**Hand-over: driverless flatbed for factory yards**

I visited the central automation workshop of a group with several plants. Its fitters want to build 40 driverless electric flatbeds a year for the group's own yards and halls. Today people tow pallets between buildings.

**Load and route**
- 300 kg on a 1,200 × 800 mm pallet, up to 600 mm high. Loading height at most 800 mm.
- 15 km/h, and a short 15% ramp laden. Four hours between charges from an ordinary mains socket.
- At most 2.6 m long, 1.25 m wide and 1.9 m high. Laden at most 800 kg, for the goods lift.
- It must turn within a swept radius of 4 m.

**Safety**
- Laden, it stops from 15 km/h within 4 m on the level.
- It stays put on the ramp without power, and can be freed by hand to push it.
- A stop button within reach from either side of the load, to ISO 13850, and a radio stop.

**Surroundings**
- Outdoors all year, IP54. The skin sees −20 °C in frost and 60 °C in the sun.
- People lean on it: 200 N on any side panel.
- Nothing worked by hand at a standstill may stick out at the sides.

**Given by the site**
- 13-inch road wheels, four studs on a 100 mm circle, 60 mm spigot, tyres 175/60.
- 51.2 V batteries and 3 kW drives, as on their other trucks.
- Their guidance kit: three lidars, seven cameras, two satellite antennas and a computer. One lidar must look level over the load.

**Money**
They aim at €30,000 a vehicle in parts and shop time, with at most €60,000 for tools in all. Their own fitters do repairs, with hand tools and a lift table.

**Design reasoning**

**1. What the loads are**

I take 400 kg empty, so 700 kg laden. With the pallet in the middle of the deck, each rear tyre carries about 2.0 kN and each front tyre 1.4 kN. A pothole at 3 g makes that 6 kN and 4.2 kN.

On the 15% ramp the vehicle needs 1,020 N for the slope and 137 N for rolling. At a 270 mm tyre radius that is 312 N m.

**2. Tower in front, pallet behind**

- A tower amidships would split the deck. With 600 mm for the tower, 2.6 m leaves 1.0 m on each side, too short for a 1.2 m pallet.
- A bare mast would put the electronics under the deck. The battery and power units already fill that space.

So a closed tower stands over the front axle and holds a 600 × 416 mm electronics shelf. The slats behind it give 810 × 1,380 mm for the pallet, 711 mm above the floor. Two 60 mm posts lift the sensor bar, and the level lidar stands at 1,646 to 1,718 mm, over a load top at 1,311 mm.

**3. Energy low between the rails**

Level running takes 137 N × 4.2 m/s / 0.8 = 720 W, and electronics about 220 W. Four hours need 3.8 kWh.

Lead batteries, half discharged at 35 Wh/kg, would weigh 217 kg and bring the laden vehicle to 865 kg. A 5.12 kWh lithium iron phosphate pack weighs 52 kg. At 205 mm high it hangs in a steel tray between the rails, which keeps the deck low.

**4. A frame from two tube stocks**

The ladder and the two bridges over the dampers are 60 × 40 × 3 mm tube in S235. The rest of the deck and tower frames is 30 × 30 × 2 mm in S355.

The waist rail is the hard case. Two bearers, each with a third of the payload, load it 267 mm from its posts: 490 N × 267 mm = 131 N m. At a screw hole that is 86 N/mm², and 257 at 3 g. S235 would yield; S355 holds. Fatigue at the bearers' welds is to be worked out.

**5. One geared motor, not two hub motors**

Hub motors would each need 156 N m on the ramp, two inverters, and a separate holding brake. One 3 kW motor behind a 20:1 transaxle needs 16 N m.

| Axis | Needed | Available |
|---|---|---|
| Traction, 15% ramp | 312 N m | 180 lasting, 480 peak |
| Steering rack, standing, at full lock | 2.3 kN | 2.0 lasting, 3.5 peak |
| Service brake, 38 bar on a 26 mm bore | 2.0 kN | 1.5 lasting, 2.0 peak |

At peak torque each 25 mm half shaft sees 78 N/mm² in shear. A sideways slide bends it harder: 0.8 × 2.0 kN × 270 mm = 432 N m, or 280 N/mm², and up to twice that as weight shifts to the outer wheel, which its maker must confirm. Four 325 mm links and a Panhard rod guide the axle. Their brackets are welded to two saddles and screwed on, so the bought transaxle sees neither arc nor oven.

**6. Steering at the front only**

At full lock the outer wheel turns about 29°. The front corner then sweeps √(3.01² + 1.92²) = 3.6 m, so a second steered axle isn't needed.

With the brakes held, each front tyre resists turning at a standstill with about 100 N m, mostly because the kingpin lies 80 mm inboard of it. At lock the 120 mm steering arms work at about 66 mm on the inner wheel and 124 mm on the outer, so the rack needs 2.3 kN. The 7075 aluminium arm is 16 × 34 mm at its root and sees about 105 N/mm² in bending even if one wheel jams and takes the rack's whole 3.5 kN. Wishbones carry each front corner, and the weight bears on the kingpin's hardened shoulder.

**7. Stopping with and without power**

An electric booster works front discs and rear drums on separate circuits. A valve halves the drums' pressure so that the front wheels lock first.

A spring brake on the motor holds 32 N m × 20 / 0.27 m = 2,370 N, against 1,020 N on the ramp. To push the vehicle, a lever under the tail latches this brake open, and a handle in the right niche frees the drums.

A stop button sits on each side of the tower, 1,180 mm high. They and the radio stop open a safety relay, which applies the service brake at once; a 12 V buffer battery feeds that brake with no switch between.

**8. A skin that may grow**

Injection moulds for panels this size don't fit the tool budget, and hand-laid laminate costs hours on every vehicle. I form ABS sheet: nine panels from seven tools, since the two side skirts are alike and the bar's halves share a tool.

ABS moves 3.1 mm a metre each way against steel over this temperature range, or 7.1 mm over the full length. The skin is therefore fixed at nose and tower only. Behind them it slides in slots, clips and pockets, and the clips and pockets leave 8 mm each way.

Inlet, isolator, key and reset sit in a steel niche inside the left hem, facing outward and down at 45°.

The light strip can't be seen from behind, so two red lamps with reflectors are bonded to the deck band's tail, 590 mm high. They light with the strip, and a wire cuts a broken one free.

**Making**

- Frame tubes: sawn, drilled, MIG welded and powder coated as one weldment, so all holes for rivet nuts are in the tubes beforehand.
- Brackets, saddles, stays, tray: laser-cut steel, bent where needed.
- Deck, hatch, shelf, equipment plates: laser-cut 5052 aluminium.
- Uprights and knuckles: milled aluminium. One knuckle, turned over, serves both sides.
- Hubs, spindles, kingpins: turned steel.
- Panels: formed ABS with draft, then routed and painted.
- Camera pods, clips, bar feet: PA12 powder printing, which needs no tools.
- Slats and post seals: cut from EPDM sheet.
- Bought: transaxle, steering rack, dampers, brakes, wheels, battery, inverter, charger, sensors, computer.

**Cables and hoses**

Sensor leads run down inside the posts. The traction motor's leads follow the left rail, and those of steering and brake actuators the right one, in combs with nine lanes. Leads to the axle hang in loops that allow its travel. Each front brake hose hangs in a free bow ahead of the wishbones.

**Assembly and service**

1. Weld and coat the frame, then set the rivet nuts.
2. Fit the front corners and the steering rack.
3. Bolt the links to the frame, raise the transaxle on the lift table and bolt it up.
4. Fit the controls, raise the battery from below, and add equipment plates and electronics shelf. Lay pipes and leads; bleed the brakes.
5. Fit skirts and deck band, lower the tower shell, and set the stop buttons in its sides.
6. Pass the posts through the roof with the bar already built on them.
7. Close hatch and deck; fit undertray and wheels. Set the toe, calibrate the sensors and test the brakes.

Twelve screws open the hatch to the electronics. Four screws let the sensor bar's lower cover down on the posts; either half of the bar then comes off with its cameras after two more. The battery drops out downward.

**Check against the brief**

- Pallet: met, 810 × 1,380 mm on the slats. Payload: the waist rail doesn't yield at 3 g, but its fatigue life is open. Loading height: met, 711 mm.
- Length and height: met, 2,281 and 1,718 mm.
- Width: 1,096 mm with the wheels straight, but missed at full lock, where the front tyres, 182 mm wide on their 5.5-inch rims, stand out to about 1,290 mm in all. Each front corner must move in 20 mm and its lock be cut by 2°, which gives about 1,240 mm; its room beside the frame is to be worked out.
- Laden mass: 700 kg by estimate; to be weighed.
- Speed: 15.3 km/h at 3,000 rpm by the tyres' unloaded radius, but about 14.8 by the usual rolling circumference, 3.05 × 540 mm. The motor must then turn at 3,040 rpm, which is to be agreed with its maker and tested. The range of the scanners it still needs may hold it below 15 km/h among people. Voltage and drive power: met.
- Ramp: met by torque. How long the motor holds 312 N m is to be tested.
- Four hours: 3.8 of 5.12 kWh on level ground; to be tested. At −20 °C such a pack gives only about 70%, or 3.6 kWh, and below 0 °C it mustn't be charged, so it needs a heater, which the model lacks. Mains charging: met above 0 °C, by a charger on board that draws 6 A.
- Swept radius: 3.6 m as drawn, and about 3.8 m with 2° less lock; to be driven.
- Stopping: about 3.4 m by estimate; to be tested.
- Holding and freeing without power: met, 2,370 N against 1,020 N, with a lever and a handle to free it.
- Stop buttons: met for place, on the tower's sides and within ISO 13850's 0.6 to 1.7 m. The yellow ground it asks for behind them is missing and must be added. A full-height load would hide them on the hatch, and pushed on to the tower's sweep it would leave only about 50 mm to reach in from the side. Where they sit, they are about 185 mm ahead of such a load. The sides lean in 43 mm up there, so the 36 mm heads reach 487 mm from the middle, within the body's 493 mm. Radio stop: met, by a receiver in the tower.
- 200 N on a panel: the skirts' stays see 74 N/mm², or 133 for a push at the hem, of 235; the ABS itself is to be tested, also round the stop buttons.
- Skin temperature: met for lengthwise growth, 7.1 mm in 8 mm of room. Sideways, the panels must flex by about 1.5 mm; to be tested.
- IP54: each electric unit must be sealed on its own, as the body is open below. The transaxle's motor, brake and encoder and the antennas have no rating yet, and the fuse boxes, contactor, relays and buffer battery are only specified as sealed. All must be ordered to IP54; to be tested.
- Flush sides: met, all controls lie within the body's width. Wheels: met, 4 × 100 mm with a 60 mm spigot. Guidance kit: met, three lidars, seven cameras, two antennas and a computer.
- Repairs with hand tools and a lift table: met for battery, electronics, sensors and rear axle. Missed for the body panels: they are glued, so a damaged one must be cut free and its joints filled and painted again. They must be screwed on instead, with open seams that will show. Where the screws sit, and how the seams let the skin grow, is to be worked out.
- Cost: neither €30,000 a vehicle at 40 a year nor €60,000 for tools is costed; both need quotes before release. Formed ABS, two tube stocks, the bought transaxle and shared pieces serve it.

Four weak spots stay open:

- The tyres pass the arches with only 5 to 6 mm at full travel, so packed snow will rub. The arches must stand further off; how far is to be worked out.
- At full lock the controller must hold 8 km/h to limit side acceleration to 2 m/s². At 15 km/h it would be 7 m/s² and could shed the load or tip the vehicle, so a second, independent watch on speed and lock must open the safety relay. Its sensors are to be worked out.
- Behind a full-height load, low obstacles are hidden for about 6 m.
- There is no safety-rated person scanner or bumper. Outdoor safety scanners low at nose and tail, where no load hides anything, must open the safety relay; speed must suit their range, which the site's risk assessment must settle. Their mounts and openings are to be worked out.

**Not yet fit to drive among people**

The model that follows still lacks these changes. Scanners, speed watch, battery heater and the width at lock hold up its release; the arches and the screwed seams must be settled before the forming tools are ordered.

design.py (build123d, millimetres) builds the pieces and their assembly, and ends with product, the parts list, where each made piece names the folder of its shop programs. Its other words: bodies: what moves as one, the first standing still; joins: how the copies of a body hold; joints: a tree, each at 0 in the pose drawn; stops: copies that meet at the end of a range; loops: pins that close a linkage; couples: gears, screws, belts and cables; rolls: how it runs on the floor; springs: their two ends; cables: drawn only; order: each copy with the way it comes from, and how far; show: about six seconds of the product at work; along: threaded on before the wire is fixed; carries: the load of its use; yearly: how many are made in a year; spec: the ratings, loads, sizes and flows of such a product; drives: what moves each axis; tools: tool points with their payload; tolerances: datums, sizes and fits that matter, by piece. Part 1 of 6:

FILE: design.py
"""A cabless, driverless electric flatbed for 300 kg.

The nose points to -y and the vehicle's left is +x; the origin lies on the floor under the front axle.
"""
import math
from functools import cache

from build123d import *


# ---- Stance
WHEELBASE = 1570
TYRE_R = 270
TYRE_W = 175
AXLE_Z = TYRE_R
WHEEL_X = 447  # half the track
BUMP, REAR_BUMP, REBOUND = 25, 30, 15  # wheel travel: the arches leave the tyres 5 more, at full lock and in roll

WALL = 4
HEM_Z, BELT_Z, CREASE_Z, DECK_Z, ROOF_Z = 190, 461, 668, 703, 1322
BODY_X, NOSE_Y, TAIL_Y = 493, -347, 1868  # at the crease
NOSE_R, TAIL_R = 150, 130  # corners in plan, at the crease
ROOF_CORNER_R, ROOF_EDGE_R = 120, 34
SKIRT_LEAN, SIDE_LEAN, NOSE_LEAN = 1.2, 4.8, 8.6  # degrees: under the crease, and over it
BACK_Y, SWEEP_R = 256, 90  # the tower's back, and its sweep into the deck
JOINT_GAP, BOND = 0.18, 0.15  # adhesive in a butt joint, and on a curved face
BEAD_T = 2  # elastic adhesive between steel and panel
STAY_BOND_L, BRACKET_BOND_L, BAR_BOND_L = 150, 50, 36
STAY_BOND_Z, TAIL_BOND_Z, TOWER_BOND_Z, BAR_BOND_Z = 310, 232, 746, 91  # middle of each bead
# The ABS is fast to the frame at the nose and the tower only, and slides along it from there: from -20 to 60 C it moves 3.1 mm a metre each way, 7.1 at the tail
GROWTH, SLIDE_PLAY = 8, 0.25  # room each way along the vehicle, and play across it
PANEL_SLOT = (19, 11)  # round each spacer: 5.5 each way for 4.3 in the skirts' ledges, 6 for 5.3 in the band's flange
LEDGE_SPACER, DECK_SPACER = (6.4, 8, 4.5), (4.3, 7, 4)  # bore, outside, length: the screws tighten on these, and leave the panel free
CLIP_L, CLIP_LAP, CLIP_FOOT, CLIP_T = 100, 16, 30, 3  # the side skirts slide on their stays in clips
TAIL_WEB_X, POCKET_W = 92, 70  # the tail stays' webs, behind the last crossmember; the rear skirt slides on their tongues in pockets
STRAP_W, STRAP_T = 40, 3  # bonded behind each filled joint
ARCH_STRAP_T, ARCH_STRAP_X, RIDGE_STRAP_X, SEAM_STRAP_Z = 4, (458, 535), (70, 285), (480, 660)
SEAM_Y = 355  # filled joint of tower and band
LEDGE, LEDGE_R, BAND_R = 42, 10, 17  # the skirts and the band turn inward at the top
BAND_PLAY = 0.15  # the band's wall is this much thinner, so that its flange slides under the deck as it grows with heat
FLARE_X, FLARE_R = 548, 352  # the arches are the ends of a barrel about each axle
FLARE_CROWN_X = 340  # the barrel is straight up to here
FLARE_ARCS = [(700, 9), (180, 33), (20, 26)]  # radius and turn of each arc from there to the lip
ARCH_R = 332  # cut in tower and band, just clear of the flare
ARCH_BLEND_Y, ARCH_NOSE_Y, ARCH_TAIL_Y = 165, 287, 298  # where that cut opens out round the body's corners
EDGING_W, EDGING_T, EDGING_CAP = 21, 2, 3
STRIP_H, STRIP_T, STRIP_X = 25, 5, 456  # light strip
DECK_T, DECK_INSET = 3, 9
DECK_FRONT_Y, DECK_TAIL_GAP = 400, 5  # the band shrinks into that gap in frost
FINGER_HOLE_D, FINGER_HOLE_X = 32, 30  # between the first two slats on the deck, to lift it by; plugged against rain
SLAT_COUNT, SLAT_Y, SLAT_PITCH = 10, 472, 145.5
SLAT_L, SLAT_W, SLAT_T = 810, 70, 8
HATCH_Z, HATCH_X = (807, 1252), (398, 360)  # its lower and upper edge, and half its width there
HATCH_T, HATCH_SCREW_EDGE, HATCH_LAP = 3, 15, 32
HATCH_SCREW_SHARE = 0.41  # of the half width, for the two middle screws of a row
STOP_AT = (140, 1180)  # along and up: a stop button on each side of the tower, in sight and reach from beside any load as ISO 13850 asks
TAIL_LAMP, TAIL_LAMP_AT = (100, 45, 25), (300, 590)  # size; across and up on the band's tail

# ---- Sensor bar, about the middle of its underside
BAR_Y, BAR_Z = 27, 1470
BAR_X, BAR_DEPTH, BAR_END_R, BAR_CORNER_R = 394, 127, 200, 45  # half sizes of the underside
BAR_FLARE, BAR_EDGE_R, BAR_WALL = 14, 10, 4
BAR_CROWN_STEP = 60  # the crown's ridge and its fall to each side, at steps from the middle
BAR_CROWN = [(200, 46), (200, 46), (199, 46), (197, 46), (191, 45), (174, 44), (141, 41), (101, 37), (60, 34)]
BAR_FALL_Y = 165  # where that fall is measured
BAR_CROWN_R = 9  # the housing is formed in two halves that meet along its ridge
SIDE_OPENING = (354, 47)  # middle and half width of the opening for a side lidar
CORNER_WINDOW, WINDOW_R = (378, 91, 38), 3.2  # depth, middle and width of the window for a corner camera
FASCIA_H, FASCIA_X, FASCIA_TOP_X, FASCIA_R = 71, 346, 322, 24
POST_X, POST_D, POST_WALL, POST_BOSS_R, POST_BOSS_H = 362, 60, 3, 46, 64
SEAL_T = 6  # round each post under the roof
LIDAR_D, LIDAR_H, LIDAR_CAP = 103, 72, 9
LIDAR_TOP_Z, SIDE_LIDAR_TOP, SIDE_LIDAR_TILT = 248, (382, 188), 30
CAMERA_W, CAMERA_H, CAMERA_L, CAMERA_SCREWS = 32, 36, 32, 22
CAMERA_FACE_SCREWS = (24, 28)
FRONT_CAMERA, LOW_CAMERA, REAR_CAMERA, CORNER_CAMERA = (0, -157, 94), (0, -148, 47), (0, 154, 68), (396, 93, 84)  # middle of each face
LOW_CAMERA_TILT, CORNER_CAMERA_YAW = 20, 30
CARRIER_Z, CARRIER_T, CARRIER_W, CARRIER_LIP = 20, 5, 164, 28
BAR_BRACKET_AT, BAR_BRACKET_W, FASCIA_SCREW_AT = (305, 58), 26, (265, 52)
FOOT_SCREW_AT, FOOT_SCREW_Z = (354, 46), 5
ANTENNA_X, ANTENNA_SCREW_Y = 135, 38
SEAT_W, SEAT_SCREW_Y, SEAT_FOOT_X = 84, 32, (78, 329)  # lidar seats; their screws in the middle and at the ends
PLUG_T, PLUG_BORE, PLUG_SCREWS = 10, 24, 29  # in each end of a post; side of the screws' square

# ---- Welded frame
BEAM_W, BEAM_H, BEAM_WALL = 60, 40, 3  # ladder and damper bridges
TUBE, TUBE_WALL = 30, 2  # deck and tower
TUBE_CORNER = 2  # outside radius, in walls
FRAME_Z = BELT_Z - WALL  # top of the ladder: the skirts' ledges lie on it
RAIL_X, RAIL_Y = 180, (-338, 1810)
OUTRIGGER_Y = (400, 1200)
CROSS_Y = (RAIL_Y[0] + BEAM_W / 2, *OUTRIGGER_Y, 1385, RAIL_Y[1] - BEAM_W / 2)
SILL_X = 454
WAIST_X, WAIST_Y = 435, (-200, 1795)
BEARER_Y = (OUTRIGGER_Y[0], 667, 933, *CROSS_Y[2:])
BEARER_TOP_Z = DECK_Z - DECK_T
WAIST_TOP_Z = BEARER_TOP_Z - WALL
BEARER_L = 2 * WAIST_X - TUBE
UPRIGHT_X, UPRIGHT_Y = WAIST_X - TUBE, (-150, BACK_Y - DECK_T - TUBE / 2)
TOWER_TOP_Z = 1280
BRACE_RISE = 460
POST_FLANGE, POST_FLANGE_T = (104, 110), 8
VENT_D = 3.5  # in tubes that are welded shut
LUG_T, LUG_R, LUG_PLAY = 6, 20, 0.5  # bulkheads, hangers and tabs; the bolt draws a welded fork onto its sleeve
LEDGE_SCREW_X, LEDGE_SCREW_Y = (-100, 100), [WHEELBASE / 2 + 240 * k for k in (-1, 0, 1)]
LEDGE_SCREW_OUT = 16  # from the middle of the tube under it
STAY_W, STAY_T, STAY_SCREWS, BRACKET_T = 60, 6, 32, 3
SIDE_STAY_Y, END_STAY_X = (480, 1120), 110
BRACKET_Y = (-95, 130)  # the tower's brackets on the waist rails
DECK_SCREW_Y = [SLAT_Y + SLAT_PITCH * (k + 0.5) for k in (0, 2, 4, 6, 8)]
LINER_X, LINER_T, LINER_R, LINER_FLAT, LINER_ANGLE = (360, 472), 3, 280, 80, 38
LINER_SCREW_X = (376, 404)
SPLASH_X, SPLASH_Z, SPLASH_T, SPLASH_SCREW_X = (285, 482), (200, 660), 2, (305, 425)

# ---- Front corner, about the middle of the axle and tilted by the caster
CASTER = 4
KINGPIN_X, KINGPIN_D, KINGPIN_STEP_D, KINGPIN_TOP_D = WHEEL_X - 80, 20, 16, 30
PRESS, BEARING_PRESS = 0.04, 0.02  # interference on the diameter; more would close a bearing's raceway
PIVOT_X, PIVOT_Z = (105, 315), (-60, 80)  # inner and outer; lower and upper
ARM_L = PIVOT_X[1] - PIVOT_X[0]
BUSH_D, BUSH_W, BUSH_BORE, BUSH_COLLAR = 25, 40, 12.2, (28, 1)
EYE_D, EYE_W = 32, 34
LINK_D, LINK_WALL = 25, 2.5
UPRIGHT_W, UPRIGHT_R = 50, 18
UPRIGHT_JAW, UPPER_JAW_Z = 36.6, 38  # its lower jaw and the kingpin's shoulder stand this far under and over the axle; its upper jaw stands clear
INSERT_D, INSERT_FLANGE, INSERT_T = 16, 30, 3  # steel inserts in its pivot holes
INNER_EYE_Y, OUTER_EYE_Y = 95, (UPRIGHT_W + BUSH_W + LUG_PLAY) / 2 + INSERT_T
GUSSET_X, GUSSET_T = (65, 145), 3
KNUCKLE_H, KNUCKLE_W, KNUCKLE_BACK, KNUCKLE_FACE = 70, 62, 22, 36
JAW_Z, JAW_X = 60, KINGPIN_X + 22
KINGPIN_BUSH = (23, 20, 30, 1.5)  # outside, length, flange, its thickness
STEER_ARM, STEER_ARM_T, STEER_ARM_R = (-6, 120), 16, 13  # from the kingpin
SPINDLE_D, SPINDLE_THREAD, SPINDLE_FLANGE, SPINDLE_FLANGE_T = 25, 16, 82, 10
SPINDLE_PILOT, SPINDLE_COLLAR, SPINDLE_SCREWS = (30, 4), 34, (42, 48)
HUB_BEARING = (25, 52, 37)
HUB_BEARING_X, HUB_X, HUB_FACE_X = 437, 430, 485
HUB_BARREL, HUB_FLANGE, HUB_FLANGE_T, HUB_SPIGOT, HUB_BORE = 70, 128, 12, 60, 44
CIRCLIP_D, CIRCLIP_T = 55, 2
STUD_CIRCLE, STUD_D = 100, 12  # hub 4 x 100, studs M12 x 1.5
HAT_T = 5  # web of a disc or drum, between hub and wheel
DISC_D, DISC_X, DISC_T = 230, 450, 10
CALIPER_SCREW, DOWEL_D, DOWEL_Z = (-72, 42), 8, 26
CALIPER_PISTON_D, CALIPER_BODY_Y = 34, (-132, -76)
HOSE_AT, HOSE_THREAD = (RAIL_X, -180, 375), 10  # where a front brake pipe meets its hose, which leaves forward
RACK_Y, RACK_X, RACK_TRAVEL, RACK_FOOT = 165, 165, 61, (42, 34)
BOOT_X, BOOT_D, BOOT_CUFF, BOOT_FOLDS, BOOT_WALL = 54, (44, 34, 56), 6, 8, 1.5  # start; seat on the housing, seat on the bar, outside
PINION_Y = RACK_Y + 18
RACK_D, PINION_R, WORM_RATIO, WORM_Z, WORM_OFFSET = 22, 8, 16, 88, 46
BALL_Z, BALL_D = 26, 20  # tie rod ends

# ---- Wheel, about the tyre's middle
RIM_R, BEAD_R, RIM_HALF, BEAD_HALF = 188, 165, 82, 69  # 5.5J x 13
SPOKE, SPOKE_W, SPOKE_FACE, SPOKE_PAIRS = [(10, 4), (62, 25.7), (88, 19.5), (176, 19.5)], 8, 80, 8
PAD_T, CAP_D = 12, 30
SPINDLE_ROOM = (24, 19)  # in the cap's back, across and deep from the pad
VALVE, VALVE_D, VALVE_ANGLE = [(154, 36), (128, 68)], 8, 112.5  # foot and tip, between two pairs of spokes
WALL_RIBS, RIB_R, TREAD_GROOVES = 72, (205, 250), (-38, 0, 38)

# ---- Coil-over dampers
DAMPER_L, DAMPER_D, DAMPER_EYE_W, DAMPER_ROD_D = 280, 42, 24, 14
DAMPER_BODY_Z, PISTON_Z = (30, 190), (129, 143)
DAMPER_FOOT_X, DAMPER_TOP_X = PIVOT_X[1], 270
DAMPER_TILT = math.degrees(math.asin((DAMPER_FOOT_X - DAMPER_TOP_X) / DAMPER_L))
DAMPER_RISE = DAMPER_L * math.cos(math.radians(DAMPER_TILT))
DAMPER_TOP_Z = AXLE_Z + (PIVOT_Z[1] + DAMPER_RISE) * math.cos(math.radians(CASTER))
BRIDGE_Y = ((PIVOT_Z[1] + DAMPER_RISE) * math.sin(math.radians(CASTER)), WHEELBASE)
SPRING_D, SPRING_WIRE, SPRING_FITTED, SPRING_FREE, SPRING_SEAT = 72, 10, 170, 188, 72  # fitted at the ride height with part of the payload; 3 of preload is left at full rebound
SPRING_COILS, REAR_SPRING_COILS = 8, 6  # 53 and 71 N/mm: laden, each corner sits 6 lower than drawn, and meets its stop at 1.8 g in front and 2 g behind
LOCK_RING_D, LOCK_RING_T = 62, 8

# ---- Rear axle, about its middle
LINK_X, LINK_Y, LINK_Z = 245, -45, (-65, 65)
HANGER_EAR = (25, 34)  # width and height of the ears that a hanger has on both sides of its outrigger
LINK_L = WHEELBASE + LINK_Y - OUTRIGGER_Y[1]
PANHARD_Y, PANHARD_FLOOR_Z = -118, -21
AXLE_PAD_X, AXLE_PAD_W, AXLE_PAD_Z = (185, 350), 96, (20, 34)  # the transaxle's own mounting pad on each tube
SADDLE_T, SADDLE_SCREW_X, SADDLE_SCREW_Y = 8, (200, 292), 35  # the weldment that is screwed onto each pad
LINK_WEB = 50  # width of the link plates, before the pad
AXLE_TUBE_D, HALF_SHAFT_D, BACKPLATE_X, DRUM_D = 60, 25, 425, 180
AXLE_BEARING, AXLE_BEARING_X = (52, 15), (44, 447)
FINAL_GEARS, FIRST_GEARS, GEAR_X = (80, 16), (56, 14), (14, 38)  # pitch radii; the gears lie on both sides of the middle
LAYSHAFT_Y = sum(FINAL_GEARS)
MOTOR_Y = LAYSHAFT_Y + sum(FIRST_GEARS)
GEARBOX_X, MOTOR_D, MOTOR_L, ROTOR_D = 50, 156, 210, 90
MOTOR_BRAKE, ENCODER, RELEASE_L = (150, 55), (60, 25), 55

# ---- Electrics and brake actuators
TRAY_Y, TRAY_Z, TRAY_T = (440, 1160), 200, 3
TRAY_BOLT_Y, CRUSH_D, CRUSH_WALL = (500, 800, 1100), 16, 2.5
BATTERY, BATTERY_SCREW = (280, 600, 205), (110, 260)
UNDERTRAY_X, UNDERTRAY_Y, UNDERTRAY_T = 490, (372, 1160), 3
UNDERTRAY_SCREW_X, TRAY_SCREW = 472, (100, 335)
# But for the stop buttons' holes, the body's sides have no openings: what is worked at a standstill lies in a niche on each side, just inside the hem, and faces outward and down
NICHE_Y, NICHE_T, NICHE_SLOPE = 800, 2, 45
NICHE_X, NICHE_SCREW_X, NICHE_SCREW_EDGE = (325, 355, 466), 338, 30  # foot, bottom and top of the sloping face
NICHE_W = {1: 400, -1: 160}
CONTROL_RISE, SWITCH_D, CHARGE_SOCKET_D, ISOLATOR_D, KEYWAY = 55, 22, 32, 48, (3.2, 1.8)  # up the face; threads; the standard keyway of a 22.3 hole
CONTROLS = {  # on each side: the piece, its place along the niche, its thread
    1: [("Charge socket", -145, CHARGE_SOCKET_D), ("Isolator", -45, ISOLATOR_D), ("Key switch", 30, SWITCH_D), ("Reset button", 110, SWITCH_D)],
    -1: [("Brake release", 0, SWITCH_D)],
}
BAY_X, BAY_Y, BAY_T = (165, 450), (435, 1165), 6  # the plates beside the rails
BAY_SCREW_X, BAY_SCREW_Y = (RAIL_X, 438), (455, 765, 1145)
BAY_Z = FRAME_Z + BAY_T
CHARGE_LEAD_AT, GROMMET_D = (310, 648), 16
BAY_DUCT_AT, BAY_DUCT_D = (300, 890), 40
SHELF_X, SHELF_Y, SHELF_T, SHELF_LIP = 300, (-165, 251), 4, 25  # electronics rack in the tower
MOUNT_X, MOUNT_D, MOUNT_H, MOUNT_STUD = 250, 25, 20, 15
SHELF_Z = BEARER_TOP_Z + MOUNT_H + SHELF_T
FAN_AT, FAN_SIZE, FAN_T, FAN_SCREWS, GUARD_T, FILTER_T = (20, -85), 80, 25, 71.5, 1, 10
FAN_Z = SHELF_Z + FILTER_T
SHELF_DUCT_AT, SHELF_DUCT_D = (20, 105), 70
BOARD_AT, BOARD, BOARD_SCREW, BOARD_STANDOFF = (180, -75), (120, 90, 1.6), (55, 40), 10
BOARD_PLUGS = {"supply": (-38, -35), "contactor": (-14, -35), "brake": (10, -35), "light": (34, -35), "can": (-32, 35), "stop": (0, 35), "fan": (23, 35), "sounder": (45, 35)}
PORTS = {  # no two are alike, outside or inside: the M12 socket's coding, and the series and ways of the JST header that its tail fits
    "supply": ("T-coded, 4 pins, 12 A", "VH", 2),
    "contactor": ("B-coded, 5 pins, 4 A", "XH", 5),
    "brake": ("S-coded, 4 pins, 12 A", "VH", 3),
    "light": ("K-coded, 5 pins, 12 A", "VH", 5),
    "can": ("A-coded, 5 pins, 4 A", "XH", 3),
    "stop": ("L-coded, 5 pins, 16 A", "VH", 4),
    "fan": ("A-coded, 8 pins, 2 A", "XH", 4),
    "sounder": ("A-coded, 12 pins, 1.5 A", "XH", 2),
}
COVER_ROOM, COVER_WALL, COVER_RIM, COVER_SCREW = (128, 98, 56), 3, 6, (78, 35)  # over the board
GASKET_T, GASKET_FITTED, LEAD_D = 3, 2, 5
PORT_D, PORT_Z = 12, (-10, 14)  # round sockets in the cover, from its inner face
EARTH_AT, COMB_Y = (300, OUTRIGGER_Y[0], FRAME_Z), (OUTRIGGER_Y[0] + 15, OUTRIGGER_Y[1])
LANE_X, LANE_PITCH, LANES, LANE_RISE, COMB_T = 150, 11, 9, 9, 6  # the harnesses, from each rail inward
FLANGE_W, FLANGE_T, SOCKET_H = 12, 3, 12  # of the bought cases
# Bought cases: where each stands, its size, its screws, and the sockets in a row on its lid
CASES = {
    "Charger": ((310, 550, BAY_Z), (220, 150, 70), 4, 4),
    "Converter": ((310, 722, BAY_Z), (200, 100, 55), 4, 3),
    "Main fuse": ((266, 826, BAY_Z), (156, 50, 40), 4, 8),
    "Contactor": ((388, 850, BAY_Z), (72, 70, 70), 2, 3),
    "Inverter": ((310, 1020, BAY_Z), (210, 190, 70), 4, 9),
    "Buffer battery": ((-355, 1065, BAY_Z), (150, 90, 105), 4, 3),
    "Brake fuse box": ((-414, 940, BAY_Z), (60, 50, 40), 2, 3),
    "Battery guard": ((-365, 490, BAY_Z), (120, 48, 40), 2, 7),
    "Steering relay": ((-255, 490, BAY_Z), (60, 48, 40), 2, 3),
    "Fuse box": ((-310, 572, BAY_Z), (200, 50, 40), 4, 7),
    "Inertial unit": ((0, CROSS_Y[3], FRAME_Z), (50, 22, 25), 2, 3),
    "Computer": ((-160, -30, SHELF_Z), (240, 170, 85), 4, 12),
    "Rack fuse block": ((125, 25, SHELF_Z), (160, 40, 25), 2, 8),
    "Ethernet switch": ((-205, 155, SHELF_Z), (140, 80, 35), 2, 6),
    "Router": ((-78, 165, SHELF_Z), (90, 70, 30), 2, 2),
    "Satellite receiver": ((20, 196, SHELF_Z), (90, 50, 30), 2, 4),
    "Safety relay": ((165, 165, SHELF_Z), (170, 90, 80), 4, 11),
    "Radio stop receiver": ((250, 50, SHELF_Z), (70, 70, 30), 2, 2),
}
BOOSTER_AT, BOOSTER_SCREW, BOOSTER_AXIS_Z, BRAKE_STROKE = (-350, 730, BAY_Z), (55, 60), 75, 30
PULLER_AT, PULLER, PULLER_SCREW, PULLER_STROKE = (-238, 830, BAY_Z), (48, 381, 48), (31, 165), 41
RELEASE_Y = -PULLER[1] / 2 - 12  # where the release cable leaves the puller, downward through the plate
RELEASE_AT = (PULLER_AT[0], PULLER_AT[1] + RELEASE_Y)
ANCHOR_Y, ANCHOR_CABLE_X = 1120, 11
SOUNDER, SOUNDER_SCREW_X = (64, 44, 40), 45  # under the last crossmember, facing the road

RIVET_NUT = {4: (6, 10, 5), 5: (7, 12, 5.5), 6: (9, 14, 7)}  # for each thread in a tube's wall: hole, depth, tapped length
RIVET_HEAD = 1.5  # countersunk at 90 degrees, flush with the tube
CLINCH_HOLE = 6.4  # for the M5 nuts in sheet
CLEAR = {3: 3.4, 4: 4.5, 5: 5.5, 6: 6.6, 8: 9, 10: 11, 12: 12.5}  # holes for screws
SIDES = (1, -1)
UP, DOWN, LEFT, RIGHT, FORE, AFT = (0, 0, 1), (0, 0, -1), (1, 0, 0), (-1, 0, 0), (0, -1, 0), (0, 1, 0)
ON_BASE = (Align.CENTER, Align.CENTER, Align.MIN)
UNDER_TOP = (Align.CENTER, Align.CENTER, Align.MAX)


def tan(degrees):
    return math.tan(math.radians(degrees))


def sin(degrees):
    return math.sin(math.radians(degrees))


def cos(degrees):
    return math.cos(math.radians(degrees))


def side_name(side):
    return "left" if side > 0 else "right"


def both_sides(points):
    return [(side * x, *rest) for x, *rest in points for side in (1, -1)]


def four_corners(x, y, z=0):
    return [(i * x, j * y, z) for i in (1, -1) for j in (1, -1)]


def facing(at, way):
    """A place whose z axis points that way."""
    return Location(Plane(at, z_dir=way))


def bent_section(line, t, r):
    """The section of a bent sheet of thickness t round its middle line, with inside radius r."""
    points = [Vector(p) for p in line]
    ways = [(b - a).normalized() for a, b in zip(points, points[1:])]
    normals = [Vector(-way.Y, way.X) for way in [ways[0], *ways, ways[-1]]]
    shifts = [(a + b) * (t / 2 / (1 + a.dot(b))) for a, b in zip(normals, normals[1:])]
    with BuildSketch() as section:
        with BuildLine():
            Polyline(*[p - s for p, s in zip(points, shifts)], *[p + s for p, s in zip(points, shifts)][::-1], close=True)
        make_face()
        for point, shift, before, after in zip(points[1:], shifts[1:], ways, ways[1:]):
            inward = shift * math.copysign(1, before.cross(after).Z)
            fillet(section.vertices().sort_by_distance(point + inward)[0], r)
            fillet(section.vertices().sort_by_distance(point - inward)[0], r + t)
    return section.face()


def bent_strip(line, t, r, width, holes=()):
    """A strip bent in the XZ plane, with holes (place, way, diameter)."""
    section = Plane.XZ * bent_section(line, t, r)
    with BuildPart() as strip:
        extrude(section, amount=width / 2, both=True)
        for at, way, d in holes:
            with Locations(facing(at, way)):
                Hole(d / 2, t + 1)
    return strip.part


def turned(profile):
    """A solid of revolution about z, from (radius, z) corners."""
    with BuildPart() as solid:
        with BuildSketch(Plane.XZ):
            with BuildLine():
                Polyline(*profile, close=True)
            make_face()
        revolve(axis=Axis.Z)
    return solid.part


def ring(bore, outside, low, high):
    return turned([(bore / 2, low), (outside / 2, low), (outside / 2, high), (bore / 2, high)])


def rod(d, start, end):
    """A round bar between two points."""
    way = Vector(end) - Vector(start)
    return Solid.make_cylinder(d / 2, way.length, Plane(start, z_dir=way))


def along_x(d, low, high, y=0, z=0):
    return rod(d, (low, y, z), (high, y, z))


def block(x, y, z):
    """A box between two values on each axis."""
    return Solid.make_box(*[abs(b - a) for a, b in (x, y, z)], Plane((min(x), min(y), min(z))))


def plate(outline, t, holes=(), rounded=()):
    """A flat piece on z = 0, from its corners; holes are (x, y, diameter), rounded corners (x, y, radius)."""
    with BuildPart() as piece:
        with BuildSketch() as flat:
            Polygon(*outline, align=None)
            for x, y, r in rounded:
                fillet(flat.vertices().sort_by_distance((x, y))[0], r)
        extrude(amount=t, dir=UP)
        for x, y, d in holes:
            with Locations((x, y)):
                Hole(d / 2, 2 * t)
    return piece.part


# ================================================================ Standard parts

@cache
def socket_screw(d, length, head="cap"):
    """ISO 4762 cap, ISO 7380 button or ISO 10642 countersunk screw."""
    cap = {3: 5.5, 4: 7, 5: 8.5, 6: 10, 8: 13, 10: 16}[d] / 2
    outline = {
        "cap": [(d / 2, 0), (cap, 0), (cap, 0.9 * d), (cap - 0.1 * d, d), (0, d)],
        "button": [(d / 2, 0), (0.95 * d, 0), (0.95 * d, 0.08 * d), (0.75 * d, 0.36 * d), (0.4 * d, 0.55 * d), (0, 0.55 * d)],
        "countersunk": [(d / 2, -0.62 * d), (1.12 * d, 0), (0, 0)],
    }[head]
    with BuildPart() as screw:
        add(turned([(0, -length), (0.4 * d, -length), (d / 2, 0.1 * d - length), *outline]))
        with BuildSketch(Plane.XY.offset(outline[-1][1])):
            RegularPolygon((0.4 if head == "cap" else 0.3) * d, 6, major_radius=False)
        extrude(amount=-0.45 * d, mode=Mode.SUBTRACT)
    return screw.part


@cache
def hex_bolt(d, length):
    """ISO 4017, or ISO 4014 with its plain shank."""
    flats, head = {10: (16, 6.4), 12: (18, 7.5)}[d]
    with BuildPart() as bolt:
        with BuildSketch():
            RegularPolygon(flats / 2, 6, major_radius=False)
        extrude(amount=head)
        Cylinder(d / 2, length, align=UNDER_TOP)
        chamfer(bolt.edges().group_by(Axis.Z)[0], 0.6)
    return bolt.part


LOCK_NUT = {6: (10, 5.2, 7), 8: (13, 6.8, 9.2), 10: (16, 8.4, 11.4), 12: (18, 10.8, 14.4)}  # ISO 7040: across flats, hexagon, height
FULL_LOCK_NUT = {12: (18, 10.4, 14.9), 16: (24, 14.1, 19.1)}  # ISO 7040, where a bolt is tightened to its full load


@cache
def lock_nut(d, full=False):
    flats, hexagon, height = (FULL_LOCK_NUT if full else LOCK_NUT)[d]
    with BuildPart() as nut:
        with BuildSketch():
            RegularPolygon(flats / 2, 6, major_radius=False)
        extrude(amount=hexagon)
        with Locations((0, 0, hexagon)):
            Cone(0.47 * flats, 0.4 * flats, height - hexagon, align=ON_BASE)
        Hole(d / 2)
    return nut.part


@cache
def plain_nut(d, flats, height):
    with BuildPart() as nut:
        with BuildSketch():
            RegularPolygon(flats / 2, 6, major_radius=False)
        extrude(amount=height)
        Hole(d / 2)
    return nut.part


WASHER = {6: (6.4, 18, 1.6), 12: (13, 30, 6), 16: (17, 34, 5)}  # bore, outside, thickness


@cache
def washer(d):
    return ring(*WASHER[d][:2], 0, WASHER[d][2])


@cache
def make_clinch_nut():
    return turned([(2.5, -0.9), (CLINCH_HOLE / 2, -0.9), (CLINCH_HOLE / 2, 0), (4.35, 0), (4.35, 2), (2.5, 2)])


@cache
def rivet_nut(d):
    hole, depth, tapped = RIVET_NUT[d]
    return turned([(d / 2, -depth), (hole / 2, -depth), (hole / 2, -RIVET_HEAD), (hole / 2 + RIVET_HEAD, 0), (d / 2 + 0.3, 0), (d / 2 + 0.3, tapped - depth), (d / 2, tapped - depth)])


@cache
def standoff(d, length, stud):
    """Hexagon standoff, tapped at the top, with a stud under z = 0."""
    with BuildPart() as post:
        with BuildSketch():
            RegularPolygon({3: 5.5, 5: 8}[d] / 2, 6, major_radius=False)
        extrude(amount=length)
        Cylinder(d / 2, stud, align=UNDER_TOP)
        with Locations((0, 0, length)):
            Hole(d / 2, 0.75 * length)
    return post.part


# ================================================================ Body

PANEL_HOLE = 7.5  # in the front skirt's ledge
FRONT_LEDGE_SCREWS = [(x, CROSS_Y[0] - LEDGE_SCREW_OUT, BELT_Z) for x in LEDGE_SCREW_X]
SIDE_LEDGE_SCREWS = [(SILL_X + LEDGE_SCREW_OUT, y, BELT_Z) for y in LEDGE_SCREW_Y]
DECK_SCREWS = both_sides([(WAIST_X, y, DECK_Z) for y in DECK_SCREW_Y])


def body_x(z, inset=0):
    """Half the body's width at a height."""
    lean = SIDE_LEAN if z > CREASE_Z else SKIRT_LEAN
    return BODY_X - (z - CREASE_Z) * tan(lean) - inset / cos(lean)


def body_plan(z, inset=0, tail=TAIL_Y):
    """The body's outline at a height, on the XY plane."""
    rise, half = z - CREASE_Z, body_x(z, inset)
    lean = NOSE_LEAN if rise > 0 else SKIRT_LEAN
    nose = NOSE_Y + rise * tan(lean) + inset / cos(lean)
    back = tail + half - BODY_X
    nose_r = NOSE_R - inset - (NOSE_R - ROOF_CORNER_R) * rise / (ROOF_Z - CREASE_Z) if rise > 0 else NOSE_R + half - BODY_X
    with BuildSketch() as plan:
        with Locations((0, (nose + back) / 2)):
            Rectangle(2 * half, back - nose)
        fillet(plan.vertices().group_by(Axis.Y)[0], nose_r)
        fillet(plan.vertices().group_by(Axis.Y)[-1], TAIL_R + half - BODY_X)
    return plan.face()


@cache
def hull(inset, bottom, top, edge_r, tail=TAIL_Y):
    """The body as a solid between two heights, inset from its skin, with its upper edge rounded."""
    heights = [bottom, *[CREASE_Z] * (bottom < CREASE_Z < top), top - inset]
    sections = [Pos(0, 0, z) * body_plan(z, inset, tail) for z in heights]
    with BuildPart() as solid:
        loft(sections, ruled=True)
        if edge_r:
            fillet(solid.edges().group_by(Axis.Z)[-1], edge_r - inset)
    return solid.part


@cache
def barrel(inset, bottom):
    """The two arches of one axle, about y = 0: round above the axle, and leaning like the skirt under it."""
    with BuildSketch() as section:
        with BuildLine():
            line = Line((0, FLARE_R - inset), (FLARE_CROWN_X, FLARE_R - inset))
            for radius, turn in FLARE_ARCS:
                line = JernArc(line @ 1, line % 1, radius - inset, -turn)
            line = PolarLine(line @ 1, 70 + 5 * inset, direction=line % 1)
            Polyline(line @ 1, ((line @ 1).X, 0), (0, 0), (0, FLARE_R - inset))
        make_face()
        mirror(about=Plane.YZ)
    waist = Pos(0, 0, AXLE_Z) * Rot(SKIRT_LEAN, 0, 0) * section.face()
    with BuildPart() as solid:
        revolve(waist, Axis((0, 0, AXLE_Z), (1, 0, 0)), 180 - 2 * SKIRT_LEAN)
        for face in (waist, waist.mirror(Plane.XZ)):
            extrude(face, amount=AXLE_Z, dir=(0, math.copysign(sin(SKIRT_LEAN), face.center().Y), -cos(SKIRT_LEAN)))
        with Locations((0, 0, AXLE_Z)):
            Box(section.sketch.bounding_box().size.X, 40, AXLE_Z, align=(Align.CENTER, Align.CENTER, Align.MAX))
        split(bisect_by=Plane.XY.offset(bottom))
    return solid.part


@cache
def skirt_form(inset, bottom, axles, walls=True):
    """The lower body as a solid."""
    solids = [Pos(0, y, 0) * barrel(inset, bottom) for y in axles] + ([hull(inset, bottom, BELT_Z, LEDGE_R)] if walls else [])
    with BuildPart() as solid:
        for one in solids:
            add(one)
    return solid.part


def panel_slots(screws):
    with BuildSketch(Plane.XY.offset(screws[0][2])) as slots:
        with Locations(*[(x, y) for x, y, _ in screws]):
            SlotOverall(*PANEL_SLOT, rotation=90)
    return slots.sketch


def skirt(front, back, axles, screws=(), walls=True, left_only=False, sliding=()):
    """A length of the lower body, open at the top and at the wheels."""
    outer, inner = skirt_form(0, HEM_Z - 10, axles, walls), skirt_form(WALL, HEM_Z - 20, axles, walls)
    opening, slots = body_plan(BELT_Z, LEDGE), sliding and panel_slots(sliding)
    with BuildPart() as panel:
        add(outer)
        add(inner, mode=Mode.SUBTRACT)
        with Locations((FLARE_X, front, HEM_Z)):
            Box(FLARE_X * (1 if left_only else 2), back - front, DECK_Z, align=(Align.MAX, Align.MIN, Align.MIN), mode=Mode.INTERSECT)
        extrude(opening, amount=DECK_Z, dir=UP, mode=Mode.SUBTRACT)
        for at in screws:
            with Locations(at):
                Hole(PANEL_HOLE / 2, 2 * WALL)
        if sliding:
            extrude(slots, amount=2 * WALL, dir=DOWN, mode=Mode.SUBTRACT)
    return panel.part


@cache
def make_front_skirt():
    return skirt(NOSE_Y - 50, 0, (0,), FRONT_LEDGE_SCREWS)


@cache
def make_side_skirt():
    return skirt(JOINT_GAP, WHEELBASE - JOINT_GAP, (0, WHEELBASE), left_only=True, sliding=SIDE_LEDGE_SCREWS)


@cache
def make_rear_skirt():
    return skirt(WHEELBASE, WHEELBASE + FLARE_R + 50, (WHEELBASE,), walls=False)


def arch_line(axle_y, reach):
    """The edge of the painted body over a wheel, in (y, z); reach points toward the body's corner."""
    way, rise = math.copysign(1, reach), BELT_Z - AXLE_Z
    start = (axle_y - way * math.sqrt(ARCH_R**2 - rise**2), BELT_Z)
    blend = (axle_y + way * ARCH_BLEND_Y, AXLE_Z + math.sqrt(ARCH_R**2 - ARCH_BLEND_Y**2))
    with BuildLine() as line:
        arc = ThreePointArc(start, (axle_y, AXLE_Z + ARCH_R), blend)
        TangentArc(blend, (axle_y + reach, BELT_Z), tangent=arc % 1)
    return line.wire()


def arch_cut(axle_y, reach):
    line = arch_line(axle_y, reach)
    with BuildSketch(Plane.YZ) as cut:
        with BuildLine():
            add(line)
            Polyline(line @ 0, (axle_y, AXLE_Z), line @ 1)
        make_face()
    return cut.sketch


def load_space(depth):
    """Seen from the side: all that lies over the deck and behind the tower, sunk into both by depth."""
    with BuildSketch(Plane.YZ) as space:
        with Locations((BACK_Y - depth, DECK_Z - depth)):
            Rectangle(TAIL_Y + 2 * depth, ROOF_Z + 2 * depth, align=Align.MIN)
        fillet(space.vertices().group_by(Axis.X)[0].sort_by(Axis.Y)[0], SWEEP_R + depth)
    return space.sketch


TOWER_TOOL_Y = 620  # the forming tool runs on behind the trim line
ROOF_HOLE_D = POST_D + 3
STRIP_LEAD_Z, STRIP_LEAD_D = BELT_Z + 8, 6  # the hole behind the light strip


@cache
def make_tower_shell():
    outer, inner = hull(0, BELT_Z, ROOF_Z, ROOF_EDGE_R, TOWER_TOOL_Y), hull(WALL, BELT_Z - 20, ROOF_Z, ROOF_EDGE_R, TOWER_TOOL_Y)
    cuts = load_space(EDGING_CAP), arch_cut(0, -ARCH_NOSE_Y)
    buttons = [keyed_hole(place, SWITCH_D) for place in STOP_PLACES]
    with BuildPart() as shell:
        add(outer)
        add(inner, mode=Mode.SUBTRACT)
        split(bisect_by=Plane.XZ.offset(JOINT_GAP - SEAM_Y))
        for cut in cuts:
            extrude(cut, amount=FLARE_X, both=True, mode=Mode.SUBTRACT)
        with Locations(*both_sides([(POST_X, BAR_Y, ROOF_Z)])):
            Hole(ROOF_HOLE_D / 2, 2 * WALL)
        with Locations(facing((0, NOSE_Y, STRIP_LEAD_Z), FORE)):
            Hole(STRIP_LEAD_D / 2, 3 * WALL)
        for hole in buttons:
            extrude(hole, amount=2 * WALL, both=True, mode=Mode.SUBTRACT)
    return shell.part


def band_opening():
    """Round the deck bearers; the flange that is left lies on the waist rails"""
    with BuildSketch() as opening:
        RectangleRounded(BEARER_L + 6, 2 * (WAIST_Y[1] + GROWTH + 2), 8)
    return opening.face()


TAIL_LAMP_Y = TAIL_Y + body_x(TAIL_LAMP_AT[1], BAND_PLAY) - BODY_X
TAIL_LAMP_PLACES = [Pos(side * TAIL_LAMP_AT[0], TAIL_LAMP_Y, TAIL_LAMP_AT[1]) * Rot(SKIRT_LEAN - 90, 0, 0) for side in SIDES]  # on the band's outer face, with z pointing aft


@cache
def make_deck_band():
    outer, inner = hull(BAND_PLAY, BELT_Z, BEARER_TOP_Z, BAND_R - 1), hull(WALL, BELT_Z - 20, BEARER_TOP_Z, BAND_R)
    opening, arch, slots = band_opening(), arch_cut(WHEELBASE, ARCH_TAIL_Y), panel_slots(DECK_SCREWS)
    with BuildPart() as band:
        add(outer)
        add(inner, mode=Mode.SUBTRACT)
        split(bisect_by=Plane.XZ.offset(-SEAM_Y), keep=Keep.BOTTOM)
        extrude(opening, amount=DECK_Z, dir=UP, mode=Mode.SUBTRACT)
        extrude(arch, amount=FLARE_X, both=True, mode=Mode.SUBTRACT)
        extrude(slots, amount=3 * WALL, dir=DOWN, mode=Mode.SUBTRACT)
        with Locations(*[at * Pos(0, 0, 1) for at in TAIL_LAMP_PLACES]):
            Hole(STRIP_LEAD_D / 2, 3 * WALL)
    return band.part


@cache
def make_edging():
    """Edge trim, bonded over the rim of tower and band."""
    outer = hull(-EDGING_T, BELT_Z, ROOF_Z, ROOF_EDGE_R)
    lips = (EDGING_W, hull(0, BELT_Z - 20, ROOF_Z, ROOF_EDGE_R)), (EDGING_CAP, hull(DECK_INSET - 1, BELT_Z - 20, ROOF_Z, ROOF_EDGE_R))
    face = load_space(0)
    with BuildPart() as trim:
        for depth, inner in lips:
            reach = load_space(depth)
            with BuildPart():
                extrude(reach, amount=FLARE_X, both=True)
                extrude(face, amount=FLARE_X, both=True, mode=Mode.SUBTRACT)
                add(outer, mode=Mode.INTERSECT)
                add(inner, mode=Mode.SUBTRACT)
    return trim.part


def hatch_half(z):
    return HATCH_X[0] + (HATCH_X[1] - HATCH_X[0]) * (z - HATCH_Z[0]) / (HATCH_Z[1] - HATCH_Z[0])


def hatch_outline(inset, radius):
    """In (x, z)."""
    low, high = HATCH_Z[0] + inset, HATCH_Z[1] - inset
    with BuildSketch(Plane.XZ) as outline:
        Polygon((inset - hatch_half(low), low), (hatch_half(low) - inset, low), (hatch_half(high) - inset, high), (inset - hatch_half(high), high), align=None)
        fillet(outline.vertices(), radius)
    return outline.sketch


HATCH_ROWS = [HATCH_Z[0] + HATCH_SCREW_EDGE + k * (HATCH_Z[1] - HATCH_Z[0] - 2 * HATCH_SCREW_EDGE) / 3 for k in range(4)]
HATCH_SCREWS = both_sides([(share * (hatch_half(z) - HATCH_SCREW_EDGE), z) for k, z in enumerate(HATCH_ROWS) for share in ((1,) if k in (1, 2) else (1, HATCH_SCREW_SHARE))])


@cache
def make_back_panel():
    """The tower's back and its sweep into the deck."""
    middle = BACK_Y - DECK_T / 2, DECK_Z - DECK_T / 2
    section = Plane.YZ * bent_section([(middle[0], ROOF_Z), middle, (DECK_FRONT_Y, middle[1])], DECK_T, SWEEP_R)
    top, opening = ROOF_Z - DECK_INSET, hatch_outline(HATCH_LAP, 20)
    with BuildPart() as panel:
        extrude(section, amount=BODY_X, both=True)
        with BuildSketch(Plane.XZ) as outline:
            Polygon(*[(side * body_x(z, DECK_INSET), z) for side, z in ((-1, CREASE_Z), (1, CREASE_Z), (1, top), (-1, top))], align=None)
            fillet(outline.vertices().group_by(Axis.Y)[-1], ROOF_EDGE_R - DECK_INSET)
        extrude(amount=-2 * DECK_FRONT_Y, mode=Mode.INTERSECT)
        extrude(opening, amount=BACK_Y + 1, dir=AFT, mode=Mode.SUBTRACT)
        with Locations(*[facing((x, BACK_Y, z), AFT) for x, z in HATCH_SCREWS]):
            Hole(CLINCH_HOLE / 2, 2 * DECK_T)
    return panel.part

def keyed_hole(place, d):
    """For a control with a thread of that size."""
    with BuildSketch(Plane(place)) as hole:
        Circle((d + 0.3) / 2)
        Rectangle((d + 0.3) / 2 + KEYWAY[1], KEYWAY[0], align=(Align.MIN, Align.CENTER))
    return hole.sketch


STOP_PLACES = [Pos(side * body_x(STOP_AT[1]), *STOP_AT) * Rot(0, -side * (90 + SIDE_LEAN), 0) for side in SIDES]  # on the tower's outer faces, with z pointing into the tower


@cache
def make_hatch():
    outline = hatch_outline(0, 10)
    with BuildPart() as hatch:
        extrude(outline, amount=HATCH_T, dir=AFT)
        with Locations(*[facing((x, 0, z), AFT) for x, z in HATCH_SCREWS]):
            Hole(CLEAR[5] / 2)
    return hatch.part


FINGER_HOLES = both_sides([(FINGER_HOLE_X, SLAT_Y + SLAT_PITCH / 2)])


@cache
def make_deck_plate():
    outline = body_plan(DECK_Z, DECK_INSET, TAIL_Y - DECK_TAIL_GAP)
    with BuildPart() as plate:
        extrude(outline, amount=DECK_T, dir=DOWN)
        split(bisect_by=Plane.XZ.offset(-DECK_FRONT_Y - 1), keep=Keep.BOTTOM)
        with Locations(*[(x, y) for x, y, _ in DECK_SCREWS]):
            CounterSinkHole(CLEAR[4] / 2, 4.5, counter_sink_angle=90)
        with Locations(*FINGER_HOLES):
            Hole(FINGER_HOLE_D / 2)
    return plate.part


def slat(rear_r):
    with BuildPart() as strip:
        with BuildSketch() as outline:
            Rectangle(SLAT_L, SLAT_W)
            fillet(outline.vertices().group_by(Axis.Y)[0], 4)
            fillet(outline.vertices().group_by(Axis.Y)[-1], rear_r)
        extrude(amount=SLAT_T)
    return strip.part


@cache
def make_slat():
    return slat(4)


@cache
def make_tail_slat():
    return slat(55)


@cache
def make_sweep_slat():
    """The foremost slat lies in the back panel's sweep, at the pitch of the others; its origin is the sweep's centre."""
    flat, r = SLAT_Y - SLAT_PITCH + SLAT_W / 2 - BACK_Y - SWEEP_R, SWEEP_R - BOND
    turn = math.degrees((SLAT_W - flat) / (r - SLAT_T / 2))
    with BuildPart() as strip:
        with BuildSketch(Plane.YZ):
            with BuildLine():
                under, over = (CenterArc((0, 0), radius, 270, -turn) for radius in (r, r - SLAT_T))
                Line(under @ 1, over @ 1)
                Polyline(under @ 0, (flat, -r), (flat, SLAT_T - r), over @ 0)
            make_face()
        extrude(amount=SLAT_L / 2, both=True)
        fillet([edge for edge in strip.edges() if math.isclose(edge.length, SLAT_T)], 4)
    return strip.part


@cache
def make_light_strip():
    """Flat LED strip behind an opal face, bonded over the joint of tower and skirt."""
    outer, inner = (hull(inset, BELT_Z - 40 - inset, BELT_Z + 40, 0) for inset in (-STRIP_T, -JOINT_GAP))
    with BuildPart() as strip:
        with BuildSketch(Plane.XZ):
            with Locations((0, BELT_Z)):
                SlotOverall(2 * STRIP_X, STRIP_H)
        extrude(amount=FLARE_R + 20)
        add(outer, mode=Mode.INTERSECT)
        add(inner, mode=Mode.SUBTRACT)
    return strip.part


@cache
def make_post_seal():
    return ring(POST_D - 3, POST_D + 20, -SEAL_T, 0)


@cache
def make_tail_lamp():
    """Lamp and reflector under one lens, bonded to the deck band over the hole for its lead."""
    with BuildPart() as lamp:
        Box(*TAIL_LAMP, align=ON_BASE)
        fillet(lamp.edges().filter_by(Axis.Z), 6)
    return lamp.part


STAY_TOP_Z = FRAME_Z - BEAM_H - STAY_T / 2
STAY_HOLES = [((0, y, STAY_TOP_Z), UP, CLEAR[6]) for y in (-STAY_SCREWS / 2, STAY_SCREWS / 2)]


@cache
def make_skirt_stay():
    """Hangs under a frame tube at x = 0, holds the skirt by a bond at the nose and by clips at the sides, and carries the undertray on its foot."""
    foot = TRAY_Z + STAY_T / 2
    web = [(body_x(z, WALL + BEAD_T + STAY_T / 2) - SILL_X, z) for z in (STAY_TOP_Z, foot)]
    return bent_strip([(-15, STAY_TOP_Z), *web, (8, foot)], STAY_T, STAY_T, STAY_W, [*STAY_HOLES, ((UNDERTRAY_SCREW_X - SILL_X, 0, foot), UP, CLINCH_HOLE)])


@cache
def make_stay_clip():
    """Bonded to a side skirt, it hooks round one edge of a stay and slides on it; its origin lies on the skirt, behind the stay's middle"""
    mouth, floor = STAY_W / 2 - CLIP_LAP, STAY_W / 2 + GROWTH
    groove = (SLIDE_PLAY - BEAD_T, -BEAD_T - STAY_T - SLIDE_PLAY)
    back = groove[1] - CLIP_T
    with BuildPart() as clip:
        with BuildSketch():
            Polygon((-BOND, mouth), (-BOND, floor + CLIP_FOOT), (-BOND - CLIP_T, floor + CLIP_FOOT), (back, floor + CLIP_T), (back, mouth), align=None)
            with Locations((middle(groove), floor)):
                Rectangle(STAY_T + 2 * SLIDE_PLAY, STAY_W, align=(Align.CENTER, Align.MAX), mode=Mode.SUBTRACT)
        extrude(amount=CLIP_L / 2, both=True)
        chamfer(clip.edges().filter_by(Axis.Z).group_by(Axis.Y)[0].sort_by(Axis.X)[1:3], 0.8)
    return clip.part


def tail_x(z, inset):
    """From the last crossmember to the rear skirt, under the axle's height."""
    return WHEELBASE - CROSS_Y[-1] + (FLARE_R - inset) / cos(SKIRT_LEAN) + (AXLE_Z - z) * tan(SKIRT_LEAN)


POCKET_X = (TAIL_WEB_X + 1.5 * STAY_T + GROWTH, round(tail_x(TAIL_BOND_Z, WALL + BEAD_T)) - CLIP_T)  # its mouth and its floor


@cache
def make_tail_stay():
    """Its tongue points aft, and carries the rear skirt."""
    line = [(-15, STAY_TOP_Z), (TAIL_WEB_X, STAY_TOP_Z), (TAIL_WEB_X, TAIL_BOND_Z), (POCKET_X[1] - GROWTH, TAIL_BOND_Z)]
    return bent_strip(line, STAY_T, STAY_T, STAY_W, STAY_HOLES)


@cache
def make_tail_pocket():
    """Bonded to the rear skirt, it slides on a tail stay's tongue; in that stay's own axes"""
    (mouth, floor), gap = POCKET_X, STAY_T / 2 + SLIDE_PLAY
    low, high = TAIL_BOND_Z - BRACKET_BOND_L / 2, TAIL_BOND_Z + BRACKET_BOND_L / 2
    with BuildPart() as pocket:
        with BuildSketch(Plane.XZ):
            Polygon((mouth, TAIL_BOND_Z - gap - CLIP_T), (floor, low), *[(tail_x(z, WALL + BEAD_T), z) for z in (low, high)], (floor, high), (mouth, TAIL_BOND_Z + gap + CLIP_T), align=None)
        extrude(amount=POCKET_W / 2, both=True)
        add(block(POCKET_X, (-STAY_W / 2 - 1, STAY_W / 2 + 1), (TAIL_BOND_Z - gap, TAIL_BOND_Z + gap)), mode=Mode.SUBTRACT)
        chamfer(pocket.faces().sort_by(Axis.X)[0].inner_wires()[0].edges(), 0.8)
    return pocket.part


@cache
def spacer(bore, outside, length):
    return ring(bore, outside, 0, length)


@cache
def make_tower_bracket():
    """Stands on a waist rail at x = 0, and is bonded to the tower's side."""
    web = [(body_x(WAIST_TOP_Z + z, WALL + BEAD_T + BRACKET_T / 2) - WAIST_X, z) for z in (BRACKET_T / 2, 80)]
    return bent_strip([(-12, BRACKET_T / 2), *web], BRACKET_T, BRACKET_T, STAY_W, [((0, y, 0), UP, CLEAR[5]) for y in (-STAY_SCREWS / 2, STAY_SCREWS / 2)])


@cache
def bond(width, length):
    return block((-BEAD_T / 2, BEAD_T / 2), (-width / 2, width / 2), (-length / 2, length / 2))


@cache
def make_arch_strap():
    """Under the crown of an arch, it laps and lines up two skirts."""
    outer, inner = barrel(WALL + BOND, HEM_Z), barrel(WALL + ARCH_STRAP_T, HEM_Z)
    with BuildPart() as strap:
        add(block(ARCH_STRAP_X, (-STRAP_W / 2, STRAP_W / 2), (BELT_Z, DECK_Z)))
        add(outer, mode=Mode.INTERSECT)
        add(inner, mode=Mode.SUBTRACT)
    return strap.part


@cache
def make_seam_strap():
    """Laps tower and band."""
    corners = [(i * extent(SEAM_STRAP_Z) / 2, j * STRAP_W / 2) for i, j in ((1, 1), (-1, 1), (-1, -1), (1, -1))]
    return plate(corners, STRAP_T, rounded=[(*corner, 4) for corner in corners])


@cache
def make_splash_wall():
    """Shuts a bay off from a wheel; the skirt's ledge passes through its notch."""
    (inner, outer), (low, high), ledge = SPLASH_X, SPLASH_Z, body_x(BELT_Z, LEDGE) - 6
    corners = [(inner, low), (outer, low), (outer, FRAME_Z - 5), (ledge, FRAME_Z - 5), (ledge, BELT_Z + 5), (outer, BELT_Z + 5), (outer, high), (inner, high)]
    return plate(corners, SPLASH_T, [(x, BEAM_Z, CLEAR[5]) for x in SPLASH_SCREW_X], [(*corner, 4) for corner in corners])


@cache
def make_wheel_liner():
    """Hangs under a damper bridge; x runs along the vehicle here."""
    knee = LINER_FLAT / 2 + (LINER_R + LINER_T / 2) * tan(LINER_ANGLE / 2)
    run = knee - LINER_FLAT / 2 + 15
    tip = knee + run * cos(LINER_ANGLE), -LINER_T / 2 - run * sin(LINER_ANGLE)
    line = [(-tip[0], tip[1]), (-knee, -LINER_T / 2), (knee, -LINER_T / 2), tip]
    return bent_strip(line, LINER_T, LINER_R, LINER_X[1] - LINER_X[0], [((0, sum(LINER_X) / 2 - x, 0), UP, 6) for x in LINER_SCREW_X])


TRAY_MIDDLE_Y = sum(TRAY_Y) / 2
BATTERY_SCREWS = [(x, TRAY_MIDDLE_Y + y) for x, y, _ in four_corners(*BATTERY_SCREW)]
NICHE_SCREWS = [(side * NICHE_SCREW_X, NICHE_Y + way * (NICHE_W[side] / 2 - NICHE_SCREW_EDGE)) for side in SIDES for way in SIDES]
UNDERTRAY_HOLDS = [([(x, TRAY_MIDDLE_Y + y) for x, y, _ in four_corners(*TRAY_SCREW)], TRAY_T), (both_sides([(UNDERTRAY_SCREW_X, y) for y in SIDE_STAY_Y]), STAY_T), (NICHE_SCREWS, NICHE_T)]
UNDERTRAY_SCREWS = [at for screws, _ in UNDERTRAY_HOLDS for at in screws]


@cache
def make_undertray():
    with BuildPart() as sheet:
        with BuildSketch():
            with Locations((0, sum(UNDERTRAY_Y) / 2)):
                RectangleRounded(2 * UNDERTRAY_X, UNDERTRAY_Y[1] - UNDERTRAY_Y[0], 15)
            for places, d in ((UNDERTRAY_SCREWS, 6.5), (BATTERY_SCREWS, 22), (both_sides([(240, y) for y in TRAY_BOLT_Y]), 12)):
                with Locations(*places):
                    Circle(d / 2, mode=Mode.SUBTRACT)
            for side in SIDES:
                with Locations((side * UNDERTRAY_X, NICHE_Y)):
                    RectangleRounded(2 * (UNDERTRAY_X - NICHE_X[1]), NICHE_W[side], 6, mode=Mode.SUBTRACT)
        extrude(amount=-UNDERTRAY_T)
    return sheet.part


# ================================================================ Sensor bar

SIDE_LIDAR_AT = Pos(SIDE_LIDAR_TOP[0], 0, SIDE_LIDAR_TOP[1]) * Rot(0, SIDE_LIDAR_TILT, 0) * Pos(0, 0, -LIDAR_H)
MIDDLE_LIDAR_AT = Pos(0, 0, LIDAR_TOP_Z - LIDAR_H)
TURNS = [Rot(0, 0, 0), Rot(0, 0, 180)]


def camera_place(at, yaw, tilt=0):
    """A camera looks along its z axis, with y upward; yaw 0 is toward +x."""
    return Pos(*at) * Rot(0, 0, yaw + 90) * Rot(90 + tilt, 0, 0)


MIDDLE_CAMERAS = [camera_place(FRONT_CAMERA, -90), camera_place(LOW_CAMERA, -90, LOW_CAMERA_TILT), camera_place(REAR_CAMERA, 90)]
END_CAMERAS = [camera_place((CORNER_CAMERA[0], way * CORNER_CAMERA[1], CORNER_CAMERA[2]), way * CORNER_CAMERA_YAW) for way in (-1, 1)]
POCKET_WALL = 3


def bar_plan(z, inset):
    grown = z * tan(BAR_FLARE) - inset / cos(BAR_FLARE)
    with BuildSketch() as plan:
        SlotCenterToCenter(2 * (BAR_X - BAR_END_R), 2 * (BAR_END_R + grown))
        Rectangle(4 * BAR_X, 2 * (BAR_DEPTH + grown), mode=Mode.INTERSECT)
        fillet([v for v in plan.vertices() if abs(v.Y) > BAR_DEPTH / 2], BAR_CORNER_R + grown)
    return Pos(0, 0, z) * plan.face()


@cache
def bar_tub(inset):
    """The bar's flaring walls, as a solid."""
    sections = [bar_plan(z, inset) for z in (inset, LIDAR_TOP_Z)]
    with BuildPart() as tub:
        loft(sections, ruled=True)
        fillet(tub.edges().group_by(Axis.Z)[0], BAR_EDGE_R - inset)
    return tub.part


@cache
def bar_body(inset):
    """The tub under its crown, which arches both ways, with a boss for each post."""
    reach, rows = 200, BAR_CROWN[:0:-1] + BAR_CROWN
    with BuildPart() as solid:
        for k, (ridge, fall) in enumerate(rows):
            sag, slope = fall * (reach / BAR_FALL_Y) ** 2, (rows[min(k + 1, len(rows) - 1)][0] - rows[max(k - 1, 0)][0]) / (BAR_CROWN_STEP * (2 if 0 < k < len(rows) - 1 else 1))
            radius, depth = (reach**2 + sag**2) / (2 * sag), inset * math.hypot(1, slope)
            edge = ridge - radius + math.sqrt((radius - depth) ** 2 - reach**2)
            with BuildSketch(Plane.YZ.offset((k + 1 - len(BAR_CROWN)) * BAR_CROWN_STEP)):
                with BuildLine():
                    ThreePointArc((-reach, edge), (0, ridge - depth), (reach, edge))
                    Polyline((reach, edge), (reach, -30), (-reach, -30), (-reach, edge))
                make_face()
        loft()
        add(bar_tub(inset), mode=Mode.INTERSECT)
        fillet(solid.faces().sort_by(Axis.Z)[-1].edges(), BAR_CROWN_R - inset)
        with Locations(*both_sides([(POST_X, 0, inset)])):
            Cylinder(POST_BOSS_R - inset, POST_BOSS_H, align=ON_BASE)
    return solid.part


def fascia_outline(gap=0):
    """The dark panel, seen from the front."""
    lean = (FASCIA_X - FASCIA_TOP_X) / (FASCIA_H - BAR_EDGE_R)
    half = [(FASCIA_X + gap, -20), (FASCIA_X + gap, BAR_EDGE_R), (FASCIA_TOP_X + gap - lean * gap, FASCIA_H + gap)]
    with BuildSketch(Plane.XZ) as outline:
        Polygon(*half, *[(-x, z) for x, z in half[::-1]], align=None)
        fillet(outline.vertices().group_by(Axis.Y)[-1], FASCIA_R + gap)
    return outline.sketch


def lidar_openings():
    """In the crown, seen from above."""
    with BuildSketch() as openings:
        Circle(LIDAR_D / 2 + 1)
        with Locations(*both_sides([(SIDE_OPENING[0], 0)])):
            SlotOverall(LIDAR_D + 3, 2 * SIDE_OPENING[1], rotation=90)
    return openings.sketch


def camera_window(plane, across, z, width):
    with BuildSketch(plane) as window:
        with Locations((across, z)):
            RectangleRounded(width, CAMERA_H + 1, WINDOW_R)
    return window.sketch.face()


def bar_windows(camera):
    """For the middle camera and the two at the corners, each on the plane where its cut ends."""
    corners = [camera_window(Plane.YZ.offset(side * CORNER_WINDOW[0]), -CORNER_WINDOW[1], CORNER_CAMERA[2], CORNER_WINDOW[2]) for side in SIDES]
    return [camera_window(Plane.XZ.offset(BAR_DEPTH), 0, camera[2], CAMERA_W + 1), *corners]
